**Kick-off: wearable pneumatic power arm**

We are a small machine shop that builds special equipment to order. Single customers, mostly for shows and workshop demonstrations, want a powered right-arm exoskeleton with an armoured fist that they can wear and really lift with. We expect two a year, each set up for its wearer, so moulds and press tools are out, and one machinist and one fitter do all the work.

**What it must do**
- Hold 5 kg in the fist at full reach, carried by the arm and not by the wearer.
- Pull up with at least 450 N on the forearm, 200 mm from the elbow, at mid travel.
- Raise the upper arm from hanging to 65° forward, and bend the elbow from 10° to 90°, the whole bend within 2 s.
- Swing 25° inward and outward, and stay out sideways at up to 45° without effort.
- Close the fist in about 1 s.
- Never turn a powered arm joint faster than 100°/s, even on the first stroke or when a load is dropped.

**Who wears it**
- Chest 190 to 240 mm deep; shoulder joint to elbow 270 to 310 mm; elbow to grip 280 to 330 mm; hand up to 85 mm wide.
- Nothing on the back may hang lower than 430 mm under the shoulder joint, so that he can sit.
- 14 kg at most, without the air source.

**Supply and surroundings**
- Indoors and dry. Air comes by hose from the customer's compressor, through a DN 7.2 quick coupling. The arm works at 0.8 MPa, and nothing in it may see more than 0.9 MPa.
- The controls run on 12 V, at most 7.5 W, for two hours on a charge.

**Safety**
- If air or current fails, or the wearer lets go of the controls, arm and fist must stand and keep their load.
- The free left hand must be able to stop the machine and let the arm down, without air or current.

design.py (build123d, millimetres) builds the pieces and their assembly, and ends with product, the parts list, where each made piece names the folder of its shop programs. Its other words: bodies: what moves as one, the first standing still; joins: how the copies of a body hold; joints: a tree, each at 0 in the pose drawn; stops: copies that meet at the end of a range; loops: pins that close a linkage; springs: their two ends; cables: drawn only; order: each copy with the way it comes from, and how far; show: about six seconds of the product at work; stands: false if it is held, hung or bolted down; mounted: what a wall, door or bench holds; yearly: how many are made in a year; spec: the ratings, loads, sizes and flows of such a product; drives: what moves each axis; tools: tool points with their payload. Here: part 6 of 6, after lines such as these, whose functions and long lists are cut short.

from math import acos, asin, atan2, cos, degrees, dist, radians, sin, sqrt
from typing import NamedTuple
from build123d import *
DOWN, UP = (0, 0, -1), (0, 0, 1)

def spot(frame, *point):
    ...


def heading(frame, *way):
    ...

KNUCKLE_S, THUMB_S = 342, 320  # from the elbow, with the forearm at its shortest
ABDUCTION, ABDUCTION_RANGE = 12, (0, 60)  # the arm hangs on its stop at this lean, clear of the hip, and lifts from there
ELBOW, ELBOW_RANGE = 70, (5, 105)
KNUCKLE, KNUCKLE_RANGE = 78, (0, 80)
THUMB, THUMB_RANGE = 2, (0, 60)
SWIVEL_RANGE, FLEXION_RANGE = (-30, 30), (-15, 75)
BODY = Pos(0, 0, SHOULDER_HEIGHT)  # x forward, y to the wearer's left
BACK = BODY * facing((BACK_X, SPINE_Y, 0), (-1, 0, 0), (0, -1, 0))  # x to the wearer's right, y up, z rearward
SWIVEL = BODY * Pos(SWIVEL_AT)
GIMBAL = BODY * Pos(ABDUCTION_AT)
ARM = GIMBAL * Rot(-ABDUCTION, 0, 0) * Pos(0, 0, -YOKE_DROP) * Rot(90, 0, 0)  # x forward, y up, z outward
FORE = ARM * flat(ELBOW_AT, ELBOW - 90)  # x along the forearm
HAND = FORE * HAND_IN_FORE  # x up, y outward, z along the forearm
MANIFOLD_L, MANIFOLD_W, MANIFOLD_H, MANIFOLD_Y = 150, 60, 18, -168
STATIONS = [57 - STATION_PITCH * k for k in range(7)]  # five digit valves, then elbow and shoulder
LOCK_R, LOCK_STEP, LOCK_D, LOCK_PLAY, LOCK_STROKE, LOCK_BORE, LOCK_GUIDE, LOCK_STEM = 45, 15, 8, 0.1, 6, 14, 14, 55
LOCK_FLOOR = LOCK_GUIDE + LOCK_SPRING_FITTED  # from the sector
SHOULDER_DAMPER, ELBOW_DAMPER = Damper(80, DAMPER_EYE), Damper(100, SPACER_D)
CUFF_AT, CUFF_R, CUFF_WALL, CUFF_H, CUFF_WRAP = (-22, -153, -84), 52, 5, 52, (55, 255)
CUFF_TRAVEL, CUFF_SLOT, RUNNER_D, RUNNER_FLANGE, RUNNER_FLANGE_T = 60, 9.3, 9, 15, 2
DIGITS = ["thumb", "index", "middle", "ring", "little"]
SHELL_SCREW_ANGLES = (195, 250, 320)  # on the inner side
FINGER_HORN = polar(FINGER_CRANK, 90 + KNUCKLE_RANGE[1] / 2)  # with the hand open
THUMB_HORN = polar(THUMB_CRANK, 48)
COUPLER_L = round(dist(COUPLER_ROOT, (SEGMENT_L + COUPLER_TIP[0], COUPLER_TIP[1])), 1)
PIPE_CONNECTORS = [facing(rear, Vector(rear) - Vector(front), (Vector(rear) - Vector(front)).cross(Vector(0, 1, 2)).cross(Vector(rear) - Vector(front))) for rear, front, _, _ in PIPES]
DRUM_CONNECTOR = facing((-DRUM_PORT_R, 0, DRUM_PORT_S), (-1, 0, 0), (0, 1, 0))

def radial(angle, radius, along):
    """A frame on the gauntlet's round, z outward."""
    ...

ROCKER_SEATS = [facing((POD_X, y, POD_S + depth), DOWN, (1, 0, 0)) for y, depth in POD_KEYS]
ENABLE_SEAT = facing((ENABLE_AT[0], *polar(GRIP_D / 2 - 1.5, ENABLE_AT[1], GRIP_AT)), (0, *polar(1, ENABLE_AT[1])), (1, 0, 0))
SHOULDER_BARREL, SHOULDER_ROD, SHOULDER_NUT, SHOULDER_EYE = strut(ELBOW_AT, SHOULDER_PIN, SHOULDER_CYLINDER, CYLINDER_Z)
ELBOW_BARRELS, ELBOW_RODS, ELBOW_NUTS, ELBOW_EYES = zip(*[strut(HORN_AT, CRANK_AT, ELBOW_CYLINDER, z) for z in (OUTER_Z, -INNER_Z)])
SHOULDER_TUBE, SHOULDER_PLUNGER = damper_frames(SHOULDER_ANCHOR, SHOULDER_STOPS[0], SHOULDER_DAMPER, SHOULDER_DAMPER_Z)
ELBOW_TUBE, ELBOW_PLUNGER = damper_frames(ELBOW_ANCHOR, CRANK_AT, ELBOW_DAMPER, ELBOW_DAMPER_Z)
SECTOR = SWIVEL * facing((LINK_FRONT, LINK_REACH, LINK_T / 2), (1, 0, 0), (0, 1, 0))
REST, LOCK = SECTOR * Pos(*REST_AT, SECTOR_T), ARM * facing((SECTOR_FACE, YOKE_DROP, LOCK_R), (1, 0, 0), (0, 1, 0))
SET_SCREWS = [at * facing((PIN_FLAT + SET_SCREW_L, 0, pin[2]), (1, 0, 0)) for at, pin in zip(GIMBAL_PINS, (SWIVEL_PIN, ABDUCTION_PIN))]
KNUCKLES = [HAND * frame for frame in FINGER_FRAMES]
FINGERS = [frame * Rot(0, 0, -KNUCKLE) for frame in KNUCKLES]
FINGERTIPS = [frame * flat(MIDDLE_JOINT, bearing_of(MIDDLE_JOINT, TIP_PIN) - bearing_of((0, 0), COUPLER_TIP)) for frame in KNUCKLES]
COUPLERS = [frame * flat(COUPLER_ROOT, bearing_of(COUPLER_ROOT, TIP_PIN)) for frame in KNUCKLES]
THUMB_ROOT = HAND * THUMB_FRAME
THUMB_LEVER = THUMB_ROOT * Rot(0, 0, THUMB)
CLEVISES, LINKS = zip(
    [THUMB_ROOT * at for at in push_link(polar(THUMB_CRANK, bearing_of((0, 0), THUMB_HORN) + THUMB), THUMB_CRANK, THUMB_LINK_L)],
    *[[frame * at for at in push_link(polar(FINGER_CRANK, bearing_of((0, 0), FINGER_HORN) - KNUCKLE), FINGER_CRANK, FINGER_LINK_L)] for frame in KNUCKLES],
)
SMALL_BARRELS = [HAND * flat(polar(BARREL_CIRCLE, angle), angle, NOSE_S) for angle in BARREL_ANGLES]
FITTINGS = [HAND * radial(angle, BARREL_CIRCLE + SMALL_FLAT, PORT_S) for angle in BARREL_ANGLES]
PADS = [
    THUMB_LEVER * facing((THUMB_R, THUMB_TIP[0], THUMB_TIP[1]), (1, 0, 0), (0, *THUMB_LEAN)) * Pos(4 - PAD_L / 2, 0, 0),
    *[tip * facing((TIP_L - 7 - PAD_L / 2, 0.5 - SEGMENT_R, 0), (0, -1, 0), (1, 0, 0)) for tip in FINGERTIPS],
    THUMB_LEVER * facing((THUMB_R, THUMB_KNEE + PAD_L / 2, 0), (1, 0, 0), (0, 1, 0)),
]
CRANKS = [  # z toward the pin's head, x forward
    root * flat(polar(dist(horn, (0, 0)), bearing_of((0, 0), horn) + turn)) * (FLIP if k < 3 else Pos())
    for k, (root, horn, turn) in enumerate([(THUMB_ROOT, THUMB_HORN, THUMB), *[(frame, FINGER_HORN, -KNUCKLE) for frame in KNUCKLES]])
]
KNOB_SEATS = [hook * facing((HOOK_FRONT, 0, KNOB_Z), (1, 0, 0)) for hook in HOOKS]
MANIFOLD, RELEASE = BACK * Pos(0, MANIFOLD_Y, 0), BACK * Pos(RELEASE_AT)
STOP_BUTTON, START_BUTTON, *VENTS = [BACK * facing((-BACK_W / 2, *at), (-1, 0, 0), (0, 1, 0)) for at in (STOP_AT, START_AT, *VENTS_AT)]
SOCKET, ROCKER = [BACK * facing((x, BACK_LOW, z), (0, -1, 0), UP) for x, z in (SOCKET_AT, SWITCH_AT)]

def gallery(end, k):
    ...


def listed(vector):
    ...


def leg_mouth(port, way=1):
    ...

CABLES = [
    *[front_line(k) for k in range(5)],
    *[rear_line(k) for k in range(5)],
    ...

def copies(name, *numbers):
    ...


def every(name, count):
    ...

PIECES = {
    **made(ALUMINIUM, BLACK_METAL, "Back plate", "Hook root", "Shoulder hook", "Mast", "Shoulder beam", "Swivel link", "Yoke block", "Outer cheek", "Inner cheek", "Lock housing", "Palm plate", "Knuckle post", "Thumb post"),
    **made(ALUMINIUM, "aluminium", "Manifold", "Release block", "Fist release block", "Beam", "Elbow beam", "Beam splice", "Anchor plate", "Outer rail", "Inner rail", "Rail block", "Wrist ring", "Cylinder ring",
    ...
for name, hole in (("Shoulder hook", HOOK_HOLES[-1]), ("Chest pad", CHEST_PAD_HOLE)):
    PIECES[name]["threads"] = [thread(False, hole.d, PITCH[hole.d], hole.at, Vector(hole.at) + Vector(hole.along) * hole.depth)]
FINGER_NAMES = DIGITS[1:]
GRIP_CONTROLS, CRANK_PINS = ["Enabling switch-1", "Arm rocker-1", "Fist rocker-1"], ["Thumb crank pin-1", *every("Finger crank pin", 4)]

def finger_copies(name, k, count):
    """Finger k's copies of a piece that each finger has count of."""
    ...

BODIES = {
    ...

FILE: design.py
    **{f"elbow rod {n}": [f"Elbow piston rod-{n}", f"Elbow jam nut-{n}", f"Elbow rod end-{n}"] for n in (1, 2)},
    **{f"{joint} {piece}".lower(): [f"{joint} {piece}-1"] for joint in ("Shoulder", "Elbow") for piece in ("damper", "damper rod")},
    "forearm": ["Outer rail-1", "Inner rail-1", "Rail block-1", *every("Rail washer", 5), *every("Rail screw", 5), *every("Elbow stop spacer", 2), "Elbow crank spacer-1", "Outer crank spacer-1", "Inner crank spacer-1",
                "Elbow stop screw-1", "Crank bush-1", *every("Buffer", 2), "Elbow crank bolt-1", "Elbow crank nut-1",
                *every("Elbow rod end ball", 2), *copies("Bearing outer ring", 3, 4), "Forearm shell-1", *every("Shell screw", 2), *every("Trim screw", 2), "Shell side screw-1", "Cable tie-1", *copies("Conduit connector", 2, 3, 4),
                "Lower conduit-1", "Wrist ring-1", *every("Wrist screw", 3), "Wrist cuff-1", *every("Rear tie bar", 4), *every("Front tie bar", 4), *every("Tie stud", 4), *every("Tie screw", 8), "Cylinder ring-1", "Hand guard-1",
                *[copy for name in ("Digit cylinder", "Nose nut", "Barb elbow", "Push-in fitting", "Fitting collar", "Ferrule") for copy in every(name, 5)], "Barrel sleeve-1", "Drum-1", *every("Drum screw", 3),
                "Fist cover-1", *every("Fist screw", 3), "Palm plate-1", "Palm pad-1", "Grip-1", *every("Grip insert", 3), "Grip screw-1", *GRIP_CONTROLS, "Palm heel-1", *every("Heel screw", 2), "Heel pad-1",
                *every("Knuckle post", 4), *every("Post screw", 8), *copies("Coupler pin", 1, 3, 5, 7), "Thumb post-1", *every("Thumb post screw", 2)],
    "thumb": [*every("Thumb plate", 2), "Thumb core-1", *every("Thumb screw", 4), "Thumb pin-1", *copies("Grip pad", 1, 6), "Thumb crank pin-1", *every("Thumb link spacer", 2), "Crank clip-1"],
    "thumb link": ["Thumb link-1"],
    **{f"{digit} rod": [f"Digit piston rod-{n}", f"Clevis jam nut-{n}", f"Clevis-{n}", f"Clevis pin-{n}"] for n, digit in enumerate(DIGITS, 1)},
}
# Screws and nuts in metal that have no nylon ring or jam nut are set with medium thread-locker.
JOINS = [
    ["Back pad-1", "Back plate-1", "glue"], ["Cuff liner-1", "Arm cuff-1", "glue"], ["Cuff strap-1", "Arm cuff-1", "glue"], ["Wrist cuff-1", "Wrist ring-1", "glue"], ["Palm pad-1", "Palm plate-1", "glue"],
    *[[f"Shoulder pad-{n}", f"Hook root-{n}", "glue"] for n in (1, 2)], *[[f"Chest cushion-{n}", f"Chest pad-{n}", "glue"] for n in (1, 2)],
    ["Elbow pad-1", "Elbow guard-1", "glue"], ["Swivel plate-1", "Swivel link-1", "glue"],
    ["Hip belt-1", "Back plate-1", "linked"], ["Side strap-1", "Back plate-1", "linked"], ["Side strap-1", "Shoulder hook-2", "linked"],  # sewn loops through slots
    *[[copy, host, "press"] for host, guests in {
        "Swivel link-1": [*every("Swivel bush", 2), "Swivel stop-1"], "Yoke block-1": [*every("Abduction bush", 2), *every("Cheek dowel", 2)], "Elbow beam-1": ["Horn pin-1"], "Beam splice-1": ["Foot pin-1"],
        "Outer cheek-1": ["Bearing outer ring-1"], "Inner cheek-1": ["Bearing outer ring-2"], "Outer rail-1": ["Bearing outer ring-3"], "Inner rail-1": ["Bearing outer ring-4"],
        "Shoulder stop spacer-1": ["Shoulder buffer-1"], "Extension stop spacer-1": ["Extension buffer-1"], "Elbow stop spacer-1": ["Buffer-1"], "Elbow stop spacer-2": ["Buffer-2"], "Rest spacer-1": ["Buffer-3"],
        "Housing bracket-1": every("Clinch nut", 4), "Thumb plate-1": ["Thumb pin-1"], "Thumb plate-2": ["Thumb pin-1"],
        # The knurled inserts are melted in, and the switch's latches, the tie's barbs and the union's collars snap in
        "Forearm shell-1": ["Cable tie-1"], "Back cover-1": ["Main switch-1"], "Arm cuff-1": every("Cuff insert", 2), "Grip-1": every("Grip insert", 3), "Union-1": every("Union collar", 2),
    }.items() for copy in guests],
    *[[f"Clevis pin-{n}", f"Clevis-{n}", "snap"] for n in range(1, 6)],
    *[[f"Crank clip-{n}", pin, "clamp"] for n, pin in enumerate(CRANK_PINS, 1)],
    *[[copy, "Drum-1", "glue"] for copy in every("Ferrule", 5)],
    *[[copy, "Grip-1", "glue"] for copy in GRIP_CONTROLS],
    *[[pad, "Thumb core-1", "glue"] for pad in copies("Grip pad", 1, 6)], ["Heel pad-1", "Palm heel-1", "glue"], ["Hand guard-1", "Cylinder ring-1", "glue"],
    *[[f"Conduit connector-{n}", host, "glue"] for n, host in enumerate(("Housing-1", "Forearm shell-1", "Forearm shell-1", "Drum-1"), 1)],
    # Each conduit snaps over its connector's barb
    ["Upper conduit-1", "Conduit connector-1", "press"], ["Lower conduit-1", "Conduit connector-3", "press"], ["Lower conduit-1", "Conduit connector-4", "press"],
]


def hinge(name, on, moves, frame, span=None, drawn=0, way=UP, **more):
    return {"name": name, "type": "hinge", "on": on, "moves": moves, "at": listed(frame.position), "axis": listed(heading(frame, *way)), **({"range": [end - drawn for end in span]} if span else {}), **more}


def slide(name, on, moves, frame, way):
    return {"name": name, "type": "slide", "on": on, "moves": moves, "at": listed(frame.position), "axis": listed(heading(frame, *way))}


def loop(first, second, frame):
    return {"between": [first, second], "at": listed(frame.position), "axis": listed(heading(frame, *UP))}


DAMPERS = [("shoulder damper", SHOULDER_TUBE), ("elbow damper", ELBOW_TUBE)]
JOINTS = [
    # Swivel and abduction have no drive: the wearer's arm moves them. He sets the abduction with the fist empty, while his left hand pulls the lock's knob.
    # Under the hood its axis lies 119 from his own shoulder joint, so each step takes the elbow about 30 further from it: his arm can follow the first step, but not the higher ones.
    hinge("swivel", "frame", "swivel link", SWIVEL, SWIVEL_RANGE, holds_by="hand"),
    hinge("abduction", "swivel link", "yoke", GIMBAL, ABDUCTION_RANGE, way=(-1, 0, 0), holds_by=["Lock bolt-1", "Lock sector-1"], after={"abduction lock": LOCK_STROKE}),
    {**slide("abduction lock", "yoke", "lock bolt", LOCK, UP), "range": [0, LOCK_STROKE]},
    hinge("flexion", "yoke", "upper arm", ARM, FLEXION_RANGE),
    hinge("elbow", "upper arm", "forearm", FORE, ELBOW_RANGE, ELBOW),
    {**slide("cuff slide", "upper arm", "cuff", ARM * Pos(*CUFF_AT[:2], 0), (0, 1, 0)), "range": [0, CUFF_TRAVEL], "holds_by": "hand"},
    hinge("shoulder cylinder swing", "upper arm", "shoulder barrel", SHOULDER_BARREL),
    slide("shoulder stroke", "shoulder barrel", "shoulder rod", SHOULDER_ROD, (1, 0, 0)),
    *[hinge(f"elbow cylinder {n} swing", "upper arm", f"elbow barrel {n}", at) for n, at in enumerate(ELBOW_BARRELS, 1)],
    *[slide(f"elbow stroke {n}", f"elbow barrel {n}", f"elbow rod {n}", at, (1, 0, 0)) for n, at in enumerate(ELBOW_RODS, 1)],
    *[hinge(f"{name} swing", "upper arm", name, tube) for name, tube in DAMPERS],
    *[slide(f"{name} stroke", name, f"{name} rod", tube, (1, 0, 0)) for name, tube in DAMPERS],
    hinge("thumb", "forearm", "thumb", THUMB_ROOT, THUMB_RANGE, THUMB, after={"index knuckle": -KNUCKLE}),  # on a shut fist it closes onto the index finger
    *[slide(f"{digit} stroke", "forearm", f"{digit} rod", at, UP) for digit, at in zip(DIGITS, SMALL_BARRELS)],
    *[hinge(f"{digit} link swing", f"{digit} rod", f"{digit} link", at) for digit, at in zip(DIGITS, LINKS)],
]
LOOPS = [
    loop("shoulder rod", "yoke", SHOULDER_EYE),
    *[loop(f"elbow rod {n}", "forearm", at) for n, at in enumerate(ELBOW_EYES, 1)],
    loop("shoulder damper rod", "yoke", SHOULDER_PLUNGER * Pos(SHOULDER_DAMPER.closed, 0, 0)),
    loop("elbow damper rod", "forearm", ELBOW_PLUNGER * Pos(ELBOW_DAMPER.closed, 0, 0)),
    loop("thumb link", "thumb", THUMB_LEVER * Pos(THUMB_HORN)),
]

for k, finger in enumerate(FINGER_NAMES):
    n = k + 1
    BODIES[finger] = [*finger_copies("Finger plate", k, 2), f"Finger core-{n}", *finger_copies("Finger screw", k, 4), *finger_copies("Finger pin", k, 2),
                      f"Finger crank pin-{n}", *finger_copies("Link spacer", k, 2), f"Crank clip-{n + 1}"]
    BODIES[f"{finger} tip"] = [f"Fingertip-{n}", f"Coupler pin-{2 * n}", f"Grip pad-{n + 1}"]
    BODIES[f"{finger} coupler"], BODIES[f"{finger} link"] = [f"Coupler-{n}"], [f"Finger link-{n}"]
    JOINS += [[pin, side, "press"] for pin in finger_copies("Finger pin", k, 2) for side in finger_copies("Finger plate", k, 2)]
    JOINS += [[f"Coupler pin-{2 * n - 1}", f"Knuckle post-{n}", "press"], [f"Coupler pin-{2 * n}", f"Fingertip-{n}", "press"], [f"Grip pad-{n + 1}", f"Fingertip-{n}", "glue"]]
    JOINTS += [
        hinge(f"{finger} knuckle", "forearm", finger, KNUCKLES[k], KNUCKLE_RANGE, KNUCKLE, DOWN),
        hinge(f"{finger} middle joint", finger, f"{finger} tip", FINGERTIPS[k], way=DOWN),
        hinge(f"{finger} coupler swing", "forearm", f"{finger} coupler", COUPLERS[k]),
    ]
    LOOPS += [loop(f"{finger} link", finger, FINGERS[k] * Pos(FINGER_HORN)), loop(f"{finger} coupler", f"{finger} tip", COUPLERS[k] * Pos(COUPLER_L, 0, 0))]

# ---------------------------------------------------------------- order of assembly

FORWARD, REARWARD, ABOVE, BELOW = (1, 0, 0), (-1, 0, 0), (0, 1, 0), (0, -1, 0)


def put(what, frame=None, way=UP, travel=30):
    """A step: the copies come from that way of the frame."""
    return {"put": [what] if isinstance(what, str) else what, **({"from": listed(heading(frame, *way)), "travel": travel} if frame else {})}


def laid(what, how):
    return {"put": [what], "in_place": how}


def group(name, steps, frame, way=UP, travel=60):
    return [{"group": name, "steps": steps}, put("@" + name, frame, way, travel)]


def pair(name, first, frame, travel=30):
    """Two copies that come from the two sides of a fork."""
    return [put(f"{name}-{first}", frame, UP, travel), put(f"{name}-{first + 1}", frame, DOWN, travel)]


def buffered(spacer_copy, buffer_copy, frame, way=UP, travel=30):
    return group(spacer_copy.lower(), [put(spacer_copy), put(buffer_copy, frame, travel=45)], frame, way, travel)


def bearings(first, frame):
    return [put([f"Bearing outer ring-{n}", f"Bearing inner ring-{n}"], frame, way) for n, way in ((first, UP), (first + 1, DOWN))]


def cylinder_steps(name, n, frame, fittings):
    eye, nut = [f"{name} rod end-{n}", f"{name} rod end ball-{n}"], f"{name} jam nut-{n}"
    return [put([f"{name} cylinder-{n}", f"{name} piston rod-{n}"]), put(nut, frame, FORWARD), put(eye, frame, FORWARD, 40), put(fittings, frame, BELOW)]


def finger_steps(k):
    n, (near, far) = k + 1, finger_copies("Finger plate", k, 2)
    screws, pins = finger_copies("Finger screw", k, 4), finger_copies("Finger pin", k, 2)
    return [
        put(f"Knuckle post-{n}"), put(f"Coupler-{n}", COUPLERS[k], FORWARD), put(f"Coupler pin-{2 * n - 1}", COUPLERS[k]), put(f"Finger core-{n}", FINGERS[k], ABOVE),
        put(f"Fingertip-{n}", COUPLERS[k], FORWARD), put(f"Coupler pin-{2 * n}", COUPLERS[k]), put(near, FINGERS[k]), put(screws[::2], FINGERS[k]), put(far, FINGERS[k], DOWN),
        put(screws[1::2], FINGERS[k], DOWN), put(pins, FINGERS[k]), put(f"Grip pad-{n + 1}", PADS[n], UP, 10),
    ]


def rim_screws(name):
    return [put(f"{name}-{n}", HAND * radial(angle, 0, 0)) for n, angle in enumerate(SHELL_SCREW_ANGLES, 1)]


BACK_UNIT_STEPS = [
    put("Back plate-1"), put("Mast-1", BACK), put(every("Mast screw", 4), BACK, DOWN),
    *group("manifold", [put("Manifold-1"), put(every("Port plug", 2), BACK, REARWARD), put("Inlet elbow-1", BACK, REARWARD),
                        put([*every("Silencer", 2), "Relief valve-1"], BACK, FORWARD),
                        put("Pressure sensor-1", BACK), put([*every("Digit valve", 5), *every("Arm valve", 2)], BACK), put(every("Valve screw", 14), BACK, travel=40)], BACK),
    put(every("Manifold screw", 4), BACK, DOWN),
    *group("air inlet", [put("Regulator-1"), put("Air plug-1", BACK, REARWARD), put("Dump valve-1", BACK, FORWARD)], BACK), put(every("Regulator screw", 2), BACK, DOWN),
    put("Tube comb-1", BACK), put(every("Comb screw", 2), BACK),
    *group("release block", [put("Release block-1"), put("Release elbow-1", BACK, FORWARD), put("Relief valve-2", BACK, BELOW), put(every("Release check valve", 4), BACK)], BACK),
    put(every("Release block screw", 2), BACK, DOWN),
    *group("fist release block", [put("Fist release block-1"), put("Release elbow-2", BACK, REARWARD), put("Relief valve-3", BACK, FORWARD), put(every("Digit check valve", 5), BACK), put(every("Digit tee", 5), BACK)], BACK, travel=70),
    put(every("Fist block screw", 2), BACK, travel=60), put(every("Release tee", 4), BACK),
    put("Battery-1", BACK), put("Battery clamp-1", BACK), put(every("Clamp screw", 2), BACK), put(every("Standoff", 4), BACK), put("Control board-1", BACK), put(every("Board screw", 4), BACK),
    *group("back cover", [put("Back cover-1"), put("Main switch-1", ROCKER), put("Stop button-1", STOP_BUTTON, travel=45),
                          put("Stop button ring-1", STOP_BUTTON, DOWN, 40), put("Charge socket-1", SOCKET), put("Socket nut-1", SOCKET, DOWN),
                          put("Start button-1", START_BUTTON), put("Start button nut-1", START_BUTTON, DOWN), put(every("Release valve", 2), VENTS[0], DOWN), put(every("Release valve collar", 2), VENTS[0])], BACK, travel=95),
    put(every("Cover screw", 4), BACK, travel=90), put("Back pad-1", BACK, DOWN),
    put(every("Hook root", 2), BACK, ABOVE, 70), put(every("Hook screw", 4), BACK, DOWN), put(every("Hook nut", 4), BACK),
    put(every("Shoulder hook", 2), BODY, FORWARD, 100), put(every("Depth screw", 4), BODY, DOWN), put(every("Shoulder pad", 2), BODY, DOWN, 15),
    *[step for n, seat in enumerate(KNOB_SEATS, 1) for step in group(f"knob {n}", [put(f"Star knob-{n}"), put(f"Knurled lock nut-{n}", seat, DOWN, 45)], seat)],
    put(every("Pad jam nut", 2), BODY, REARWARD), put(every("Chest pad", 2), BODY, REARWARD), put(every("Chest cushion", 2), BODY, REARWARD),
]
SHOULDER_STEPS = [
    *group("swivel", [put("Swivel link-1"), *pair("Swivel bush", 1, SWIVEL), put("Swivel stop-1", SWIVEL), put("Swivel plate-1", SWIVEL),
                      put("Lock sector-1", SECTOR, travel=10), put(every("Sector screw", 2), SECTOR), *buffered("Rest spacer-1", "Buffer-3", SECTOR), put("Rest screw-1", SECTOR),
                      put("Swivel pin-1", SWIVEL, DOWN, 65), put("Thrust washer-1", SWIVEL),
                      put("Shoulder beam-1", SWIVEL), put("Gimbal cap-1", SWIVEL), put("Gimbal screw-1", SWIVEL), put("Gimbal set screw-1", SET_SCREWS[0])], SWIVEL),
    put(every("Beam screw", 2), BODY, travel=40),
    *group("yoke", [put("Yoke block-1"), put("Abduction bush-1", ARM, FORWARD), put("Abduction bush-2", ARM, REARWARD), put(every("Cheek dowel", 2), ARM, travel=70),
                    put("Inner cheek-1", ARM, DOWN), put("Outer cheek-1", ARM), put(every("Cheek screw", 2), ARM, travel=70),
                    *group("lock", [put("Lock housing-1"), put("Lock spring-1", LOCK, DOWN, 35), put("Lock bolt-1", LOCK, DOWN, 85), put("Lock stud-1", LOCK), put("Lock knob-1", LOCK)], ARM),
                    put(every("Long cheek screw", 2), ARM, travel=90), *buffered("Shoulder stop spacer-1", "Shoulder buffer-1", ARM, FORWARD), put("Shoulder stop screw-2", ARM, travel=70)], ARM, FORWARD, 30),
    *group("abduction pin", [put("Abduction pin-1"), put("Disc spring-1", ARM, REARWARD, 125), put("Friction washer-1", ARM, REARWARD, 125)], ARM, FORWARD, 125),
    put("Gimbal cap-2", ARM, REARWARD), put("Gimbal screw-2", ARM, REARWARD), put("Gimbal set screw-2", SET_SCREWS[1]),
]
ARM_STEPS = [
    *group("beam", [put("Beam-1"), *group("splice", [put("Beam splice-1"), put("Foot pin-1", ARM, DOWN, 45)], ARM), put(every("Splice screw", 3), ARM, DOWN),
                    put("Guard post-1", ARM), put("Guard post screw-1", ARM, DOWN),
                    *group("cuff", [put("Arm cuff-1"), put(every("Cuff insert", 2), ARM), put("Cuff liner-1", ARM, ABOVE, 60), laid("Cuff strap-1", "threaded")], ARM, DOWN),
                    put(every("Cuff runner", 2), ARM), put(every("Cuff screw", 2), ARM)], ARM, BELOW),
    *pair("Bearing shim", 1, ARM), *pair("Shoulder bearing spacer", 1, ARM), *bearings(1, ARM), put("Flexion pin-1", ARM, travel=70), put("Pin cap-1", ARM, DOWN), put("Pin screw-1", ARM, DOWN),
    *buffered("Extension stop spacer-1", "Extension buffer-1", ARM, REARWARD, 25),
    *group("elbow beam", [
        put("Elbow beam-1"), put("Horn pin-1", ARM, travel=70), put("Anchor plate-1", ARM), put(every("Anchor plate screw", 2), ARM),
        *group("rails", [put("Inner rail-1"), put("Rail block-1", FORE), *buffered("Elbow stop spacer-1", "Buffer-1", FORE), *buffered("Elbow stop spacer-2", "Buffer-2", FORE), put("Outer rail-1", FORE),
                         put(every("Rail washer", 5), FORE), put([*every("Rail screw", 5), "Elbow stop screw-1"], FORE, travel=45),
                         put("Wrist ring-1", HAND), put(every("Wrist screw", 3), HAND), put("Wrist cuff-1", HAND)], ARM, BELOW),
        *pair("Bearing shim", 3, ARM), *pair("Elbow bearing spacer", 1, ARM), *bearings(3, ARM), put("Elbow pin-1", ARM, travel=50), put("Pin cap-2", ARM, DOWN), put("Pin screw-2", ARM, DOWN),
    ], ARM, BELOW, 240),
    put(every("Length screw", 3), ARM, DOWN, 22), put("Horn spacer-1", ARM, travel=50), put("Inner horn spacer-1", ARM, DOWN, 50),
    *group("shoulder damper", [put(["Shoulder damper-1", "Shoulder damper rod-1"]), put(copies("Damper bush", 1, 3), ARM)], ARM, BELOW, 50), put("Shoulder stop screw-1", ARM, travel=70),
    put("Damper spacer-1", ARM, BELOW), put("Eye washer-4", ARM, DOWN), put("Damper screw-1", ARM, DOWN),
    put("Elbow crank spacer-1", FORE, REARWARD), *group("elbow damper", [put(["Elbow damper-1", "Elbow damper rod-1"]), put(["Damper bush-2", "Crank bush-1"], ARM)], ARM, REARWARD, 40),
    put("Anchor screw-1", ARM), put("Eye washer-5", ARM, DOWN), put("Anchor nut-1", ARM, DOWN), put("Loom clip-1", ARM), put(every("Loom clip screw", 2), ARM),
    put("Outer crank spacer-1", ARM), put("Inner crank spacer-1", ARM, DOWN),
    *group("outer elbow cylinder", cylinder_steps("Elbow", 1, ELBOW_BARRELS[0], copies("Flow control", 3, 4)), ARM),
    *group("inner elbow cylinder", cylinder_steps("Elbow", 2, ELBOW_BARRELS[1], every("Branch tee", 2)), ARM, DOWN),
    put("Elbow crank bolt-1", ARM, travel=120), put("Elbow crank nut-1", ARM, DOWN), *pair("Eye washer", 1, ARM), *pair("Eye screw", 1, ARM), put("Crank washer-1", ARM),
    *group("shoulder cylinder", cylinder_steps("Shoulder", 1, SHOULDER_BARREL, copies("Flow control", 1, 2)), ARM),
    put("Shoulder crank nut-1", ARM, BELOW, 25), put("Crank washer-2", ARM), put("Shoulder crank bolt-1", ARM, travel=50), put("Eye washer-3", ARM), put("Eye screw-3", ARM),
    {"group": "bracket", "steps": [put("Housing bracket-1"), put(copies("Clinch nut", 1, 3), ARM, UP, 10), put(copies("Clinch nut", 2, 4), ARM, DOWN, 10)]},
    {"put": ["@bracket"], "path": [listed(heading(ARM, *ABOVE) * 20), listed(heading(ARM, *FORWARD) * 45)]}, put(every("Bracket screw", 2), ARM, DOWN),
]
GAUNTLET_STEPS = [
    *group("gauntlet", [
        put("Cylinder ring-1"),
        *[step for n, (clevis, link) in enumerate(zip(CLEVISES, ["Thumb link-1", *every("Finger link", 4)]), 1) for step in (
            put([f"Digit cylinder-{n}", f"Digit piston rod-{n}"], HAND, DOWN, 65), put(f"Barb elbow-{n}", HAND, DOWN), put(f"Nose nut-{n}", HAND, travel=50), put(f"Clevis jam nut-{n}", HAND),
            *group(f"clevis {n}", [put(f"Clevis-{n}"), put(link, clevis, FORWARD), put(f"Clevis pin-{n}", clevis)], HAND))],
        put(every("Rear tie bar", 4), HAND, DOWN), put(every("Tie stud", 4), HAND, travel=40), put(every("Front tie bar", 4), HAND), put("Hand guard-1", HAND, travel=100),
        *group("drum", [put("Drum-1"), put(every("Ferrule", 5), HAND), put("Conduit connector-4", HAND * DRUM_CONNECTOR)], HAND, travel=180), *rim_screws("Drum screw"),
        *[put([f"Push-in fitting-{n}", f"Fitting collar-{n}"], at) for n, at in enumerate(FITTINGS, 1)], put("Barrel sleeve-1", HAND, DOWN, 110),
    ], HAND),
    put(copies("Tie screw", 1, 2, 3, 4), HAND, DOWN, 20), put("Fist cover-1", HAND, travel=90),
    *group("palm", [
        put("Palm plate-1"), put("Palm pad-1", HAND),
        *group("grip", [put("Grip-1"), put(every("Grip insert", 3), HAND), *[put(copy, HAND * at) for copy, at in zip(GRIP_CONTROLS, [ENABLE_SEAT, *ROCKER_SEATS])]], HAND, DOWN),
        put("Grip screw-1", HAND), put("Palm heel-1", HAND), put(every("Heel screw", 2), HAND), put("Heel pad-1", HAND), put("Thumb post-1", HAND), put(every("Thumb post screw", 2), HAND, DOWN),
        *[step for k, finger in enumerate(FINGER_NAMES) for step in (*group(finger, finger_steps(k), HAND), put(finger_copies("Post screw", k, 2), HAND, DOWN))],
    ], HAND, travel=110),
    put(copies("Tie screw", 5, 6, 7, 8), HAND, travel=40), *rim_screws("Fist screw"),
    *group("thumb", [put("Thumb core-1"), *pair("Thumb plate", 1, THUMB_LEVER), put(copies("Thumb screw", 1, 3), THUMB_LEVER), put(copies("Thumb screw", 2, 4), THUMB_LEVER, DOWN),
                     put(copies("Grip pad", 1, 6), PADS[0])], HAND),
    put("Thumb pin-1", THUMB_LEVER, DOWN), put([*every("Thumb link spacer", 2), *every("Link spacer", 8)], HAND),
    *[put(pin, at, travel=24) for pin, at in zip(CRANK_PINS, CRANKS)], put(every("Crank clip", 5), HAND, travel=15),
]
ARMOUR_STEPS = [
    put(every("Guard spacer", 2), ARM, DOWN), *group("elbow guard", [put("Elbow guard-1"), put("Elbow pad-1", ARM, DOWN, 40)], ARM, DOWN, 40), put(every("Elbow guard screw", 2), ARM, DOWN, 40),
    *group("forearm shell", [put("Forearm shell-1"), put(every("Trim screw", 2), FORE, ABOVE), *[put(f"Conduit connector-{n}", FORE * at) for n, at in enumerate(PIPE_CONNECTORS, 2)]], FORE, travel=90),
    put(every("Shell screw", 2), FORE, ABOVE), put("Shell side screw-1", FORE, travel=65),
    *group("housing", [put("Housing-1"), put("Conduit connector-1", ARM, FORWARD)], ARM, travel=80), put(every("Housing screw", 3), ARM),
    laid("Upper conduit-1", "threaded"), laid("Lower conduit-1", "threaded"), put("Cable tie-1", FORE, ABOVE, 15),
    put("Rear hood-1", SWIVEL, travel=60), put(every("Rear hood screw", 4), SWIVEL, travel=40),
    *group("hood", [put("Hood-1"), put(["Union-1", *every("Union collar", 2)], GIMBAL, ABOVE), put("Union screw-1", GIMBAL, ABOVE)], ARM, FORWARD, 130), put(every("Hood screw", 2), ARM, ABOVE),
    laid("Hip belt-1", "threaded"), laid("Side strap-1", "threaded"),
]


def pose(seconds, swivel, flexion, elbow, knuckle, thumb):
    fingers = {f"{finger} knuckle": knuckle - KNUCKLE for finger in FINGER_NAMES}
    return {"move": {"swivel": swivel, "flexion": flexion, "elbow": elbow - ELBOW, "thumb": thumb - THUMB, **fingers}, "seconds": seconds}


def set_abduction(angle, cuff):
    """The bolt is pulled, the arm swings sideways, and the bolt drops in."""
    return [{"move": {"abduction lock": LOCK_STROKE}, "seconds": 0.15}, {"move": {"abduction": angle, "cuff slide": cuff}, "seconds": 0.5}, {"move": {"abduction lock": 0}, "seconds": 0.15}]


# Air: from a compressor, with a regulator at 0.85 MPa and a relief valve at its outlet, by hose to the plug; then at 0.8 MPa through filter regulator and dump valve to the manifold.
#   The relief valves on the manifold and both release blocks open at 0.9 MPa.
#   Elbow 2 x 1005 N on a 63 mm crank, shoulder 1005 N on 70 mm, each finger 161 N on 19 mm, thumb 145 N on 24 mm.
#   The arm's ports are throttled to 0.7 mm2, and the dampers take the rest: a first stroke of the elbow with empty chambers takes 1.7 s and peaks at 82 deg/s.
#   When the fist lets go of 5 kg in mid air, the shoulder creeps up by 14 degrees at most, at under 30 deg/s.
# 12 V rail: battery, 12.8 V, through a 1.5 A fuse, the main switch and a diode; 0.5 A with the digits' five coils on. It feeds the sounder, the start button's lamp and
#   the controller, whose 5 V (40 mA) feeds the coil drivers and the pressure sensor. The charge socket (14.4 V, 0.75 A) joins between fuse and switch.
# Armed rail: the 12 V rail through the stop button and a relay that holds itself once the start button is pressed. It feeds the dump valve (130 mA, J13), so that
#   neither switching on nor twisting out the stop button brings the air back.
# Enabled rail: the armed rail through the grip's enabling switch. It feeds all fourteen coils (48 mA each, J1 to J7), which two shift registers switch.
# Every valve rests with its ports shut. With the enabling switch let go or clenched, after a stop or a reset, with a flat battery or a lost hose, nothing is driven:
#   arm and digits stand on trapped air, and keep their load. Sounder and lamp warn under 12.2 V or 0.7 MPa, and the controller then only lowers and opens.
# Two hand valves above the stop button need neither current nor supply: one lets the arm sink on its dampers and go limp, the other vents the digits, which then push open.
# Inputs: two four-way rockers under the thumb, through the grip's 12-core cable. One moves elbow and shoulder; the other picks the digits, and shuts or opens them while
#   it is held. The controller obeys one rocker at a time, so that arm and fist never move together. It also reads the pressure sensor, through its own lead, and the voltage of all three rails.
product = {
    "name": "Wearable pneumatic power arm",
    "yearly": 2,
    "pieces": PIECES,
    "bodies": BODIES,
    "joins": JOINS,
    "joints": JOINTS,
    "loops": LOOPS,
    "stops": [
        *[{"joint": "swivel", "at": end, "between": ["Swivel stop-1", "Shoulder beam-1"]} for end in SWIVEL_RANGE],
        {"joint": "abduction", "at": ABDUCTION_RANGE[0], "between": ["Inner cheek-1", "Buffer-3"]},
        {"joint": "abduction", "at": ABDUCTION_RANGE[1], "between": ["Yoke block-1", "Swivel link-1"]},
        *[{"joint": "abduction lock", "at": end, "between": ["Lock bolt-1", other]} for end, other in ((0, "Lock sector-1"), (LOCK_STROKE, "Lock housing-1"))],
        *[{"joint": "flexion", "at": end, "between": [copy, "Beam-1"]} for copy, end in zip(("Extension buffer-1", "Shoulder buffer-1"), FLEXION_RANGE)],
        *[{"joint": "elbow", "at": end - ELBOW, "between": [f"Buffer-{n}", "Elbow beam-1"]} for n, end in enumerate(ELBOW_RANGE, 1)],
        *[{"joint": "cuff slide", "at": end, "between": [f"Cuff runner-{n}", "Beam-1"]} for n, end in enumerate((0, CUFF_TRAVEL), 1)],
    ],
    "springs": [{"copy": "Lock spring-1", "from": ["lock bolt", listed(spot(LOCK, 0, 0, LOCK_GUIDE))], "to": ["yoke", listed(spot(LOCK, 0, 0, LOCK_FLOOR))]}],
    # Rated at 0.8 MPa, peak at the regulator's 0.85; the seals take a tenth of either. The speeds are those with the fist empty.
    "drives": [
        {"joint": "flexion", "by": ["Shoulder cylinder-1", "Shoulder piston rod-1"], "rated": 60, "peak": 64, "speed": 60},  # at full reach; 70 at mid travel, 28 at -15
        {"joint": "elbow", "by": ["Elbow cylinder-1", "Elbow piston rod-1"], "rated": 126, "peak": 134, "speed": 60},  # at mid travel; 77 at the least
        {"joint": "thumb", "by": ["Digit cylinder-1", "Digit piston rod-1"], "rated": 3.4, "peak": 3.6, "speed": 100},  # 2.8 at the least
        *[{"joint": f"{finger} knuckle", "by": [f"Digit cylinder-{n}", f"Digit piston rod-{n}"], "rated": 3, "peak": 3.2, "speed": 120} for n, finger in enumerate(FINGER_NAMES, 2)],  # 2.2 at the least
    ],
    "tools": [{"on": "Palm plate-1", "at": listed(spot(HAND, 0, 0, KNUCKLE_S)), "payload_kg": 5}],  # held by the arm alone
    "cables": CABLES,
    "order": [*BACK_UNIT_STEPS, *SHOULDER_STEPS, *ARM_STEPS, *GAUNTLET_STEPS, *ARMOUR_STEPS],
    "show": [
        *set_abduction(LOCK_STEP, 26),
        pose(0.7, 0, 0, ELBOW, 0, 0),
        pose(1.1, 0, 55, 25, 0, 0),
        pose(0.6, 0, 55, 25, 50, 28),
        pose(1.4, 0, 25, 103, 50, 28),
        pose(1, -28, 35, 55, 50, 28),
        pose(0.5, -28, 35, 55, 10, 0),
        pose(0.7, -28, 35, 55, KNUCKLE, THUMB),
        pose(0.9, 0, 0, ELBOW, KNUCKLE, THUMB),
        *set_abduction(0, 0),
    ],
    "spec": {
        "grams": 14000, "volts": 12, "watts": 7.5, "loads": [{"in": "Manifold-1", "bar": 9}],
        "flows": [{"of": "air", "bar": 8, "in": listed(spot(leg_mouth(gallery(-1, 0)), 0, 0, -2)), "out": listed(spot(MANIFOLD, STATIONS[0], 0, MANIFOLD_H - 2)), "bore": 3}],
    },
    "stands": False,
    "mounted": ["Back plate-1"],  # nothing is bolted down: the wearer carries it by hooks, hip belt and side strap
}
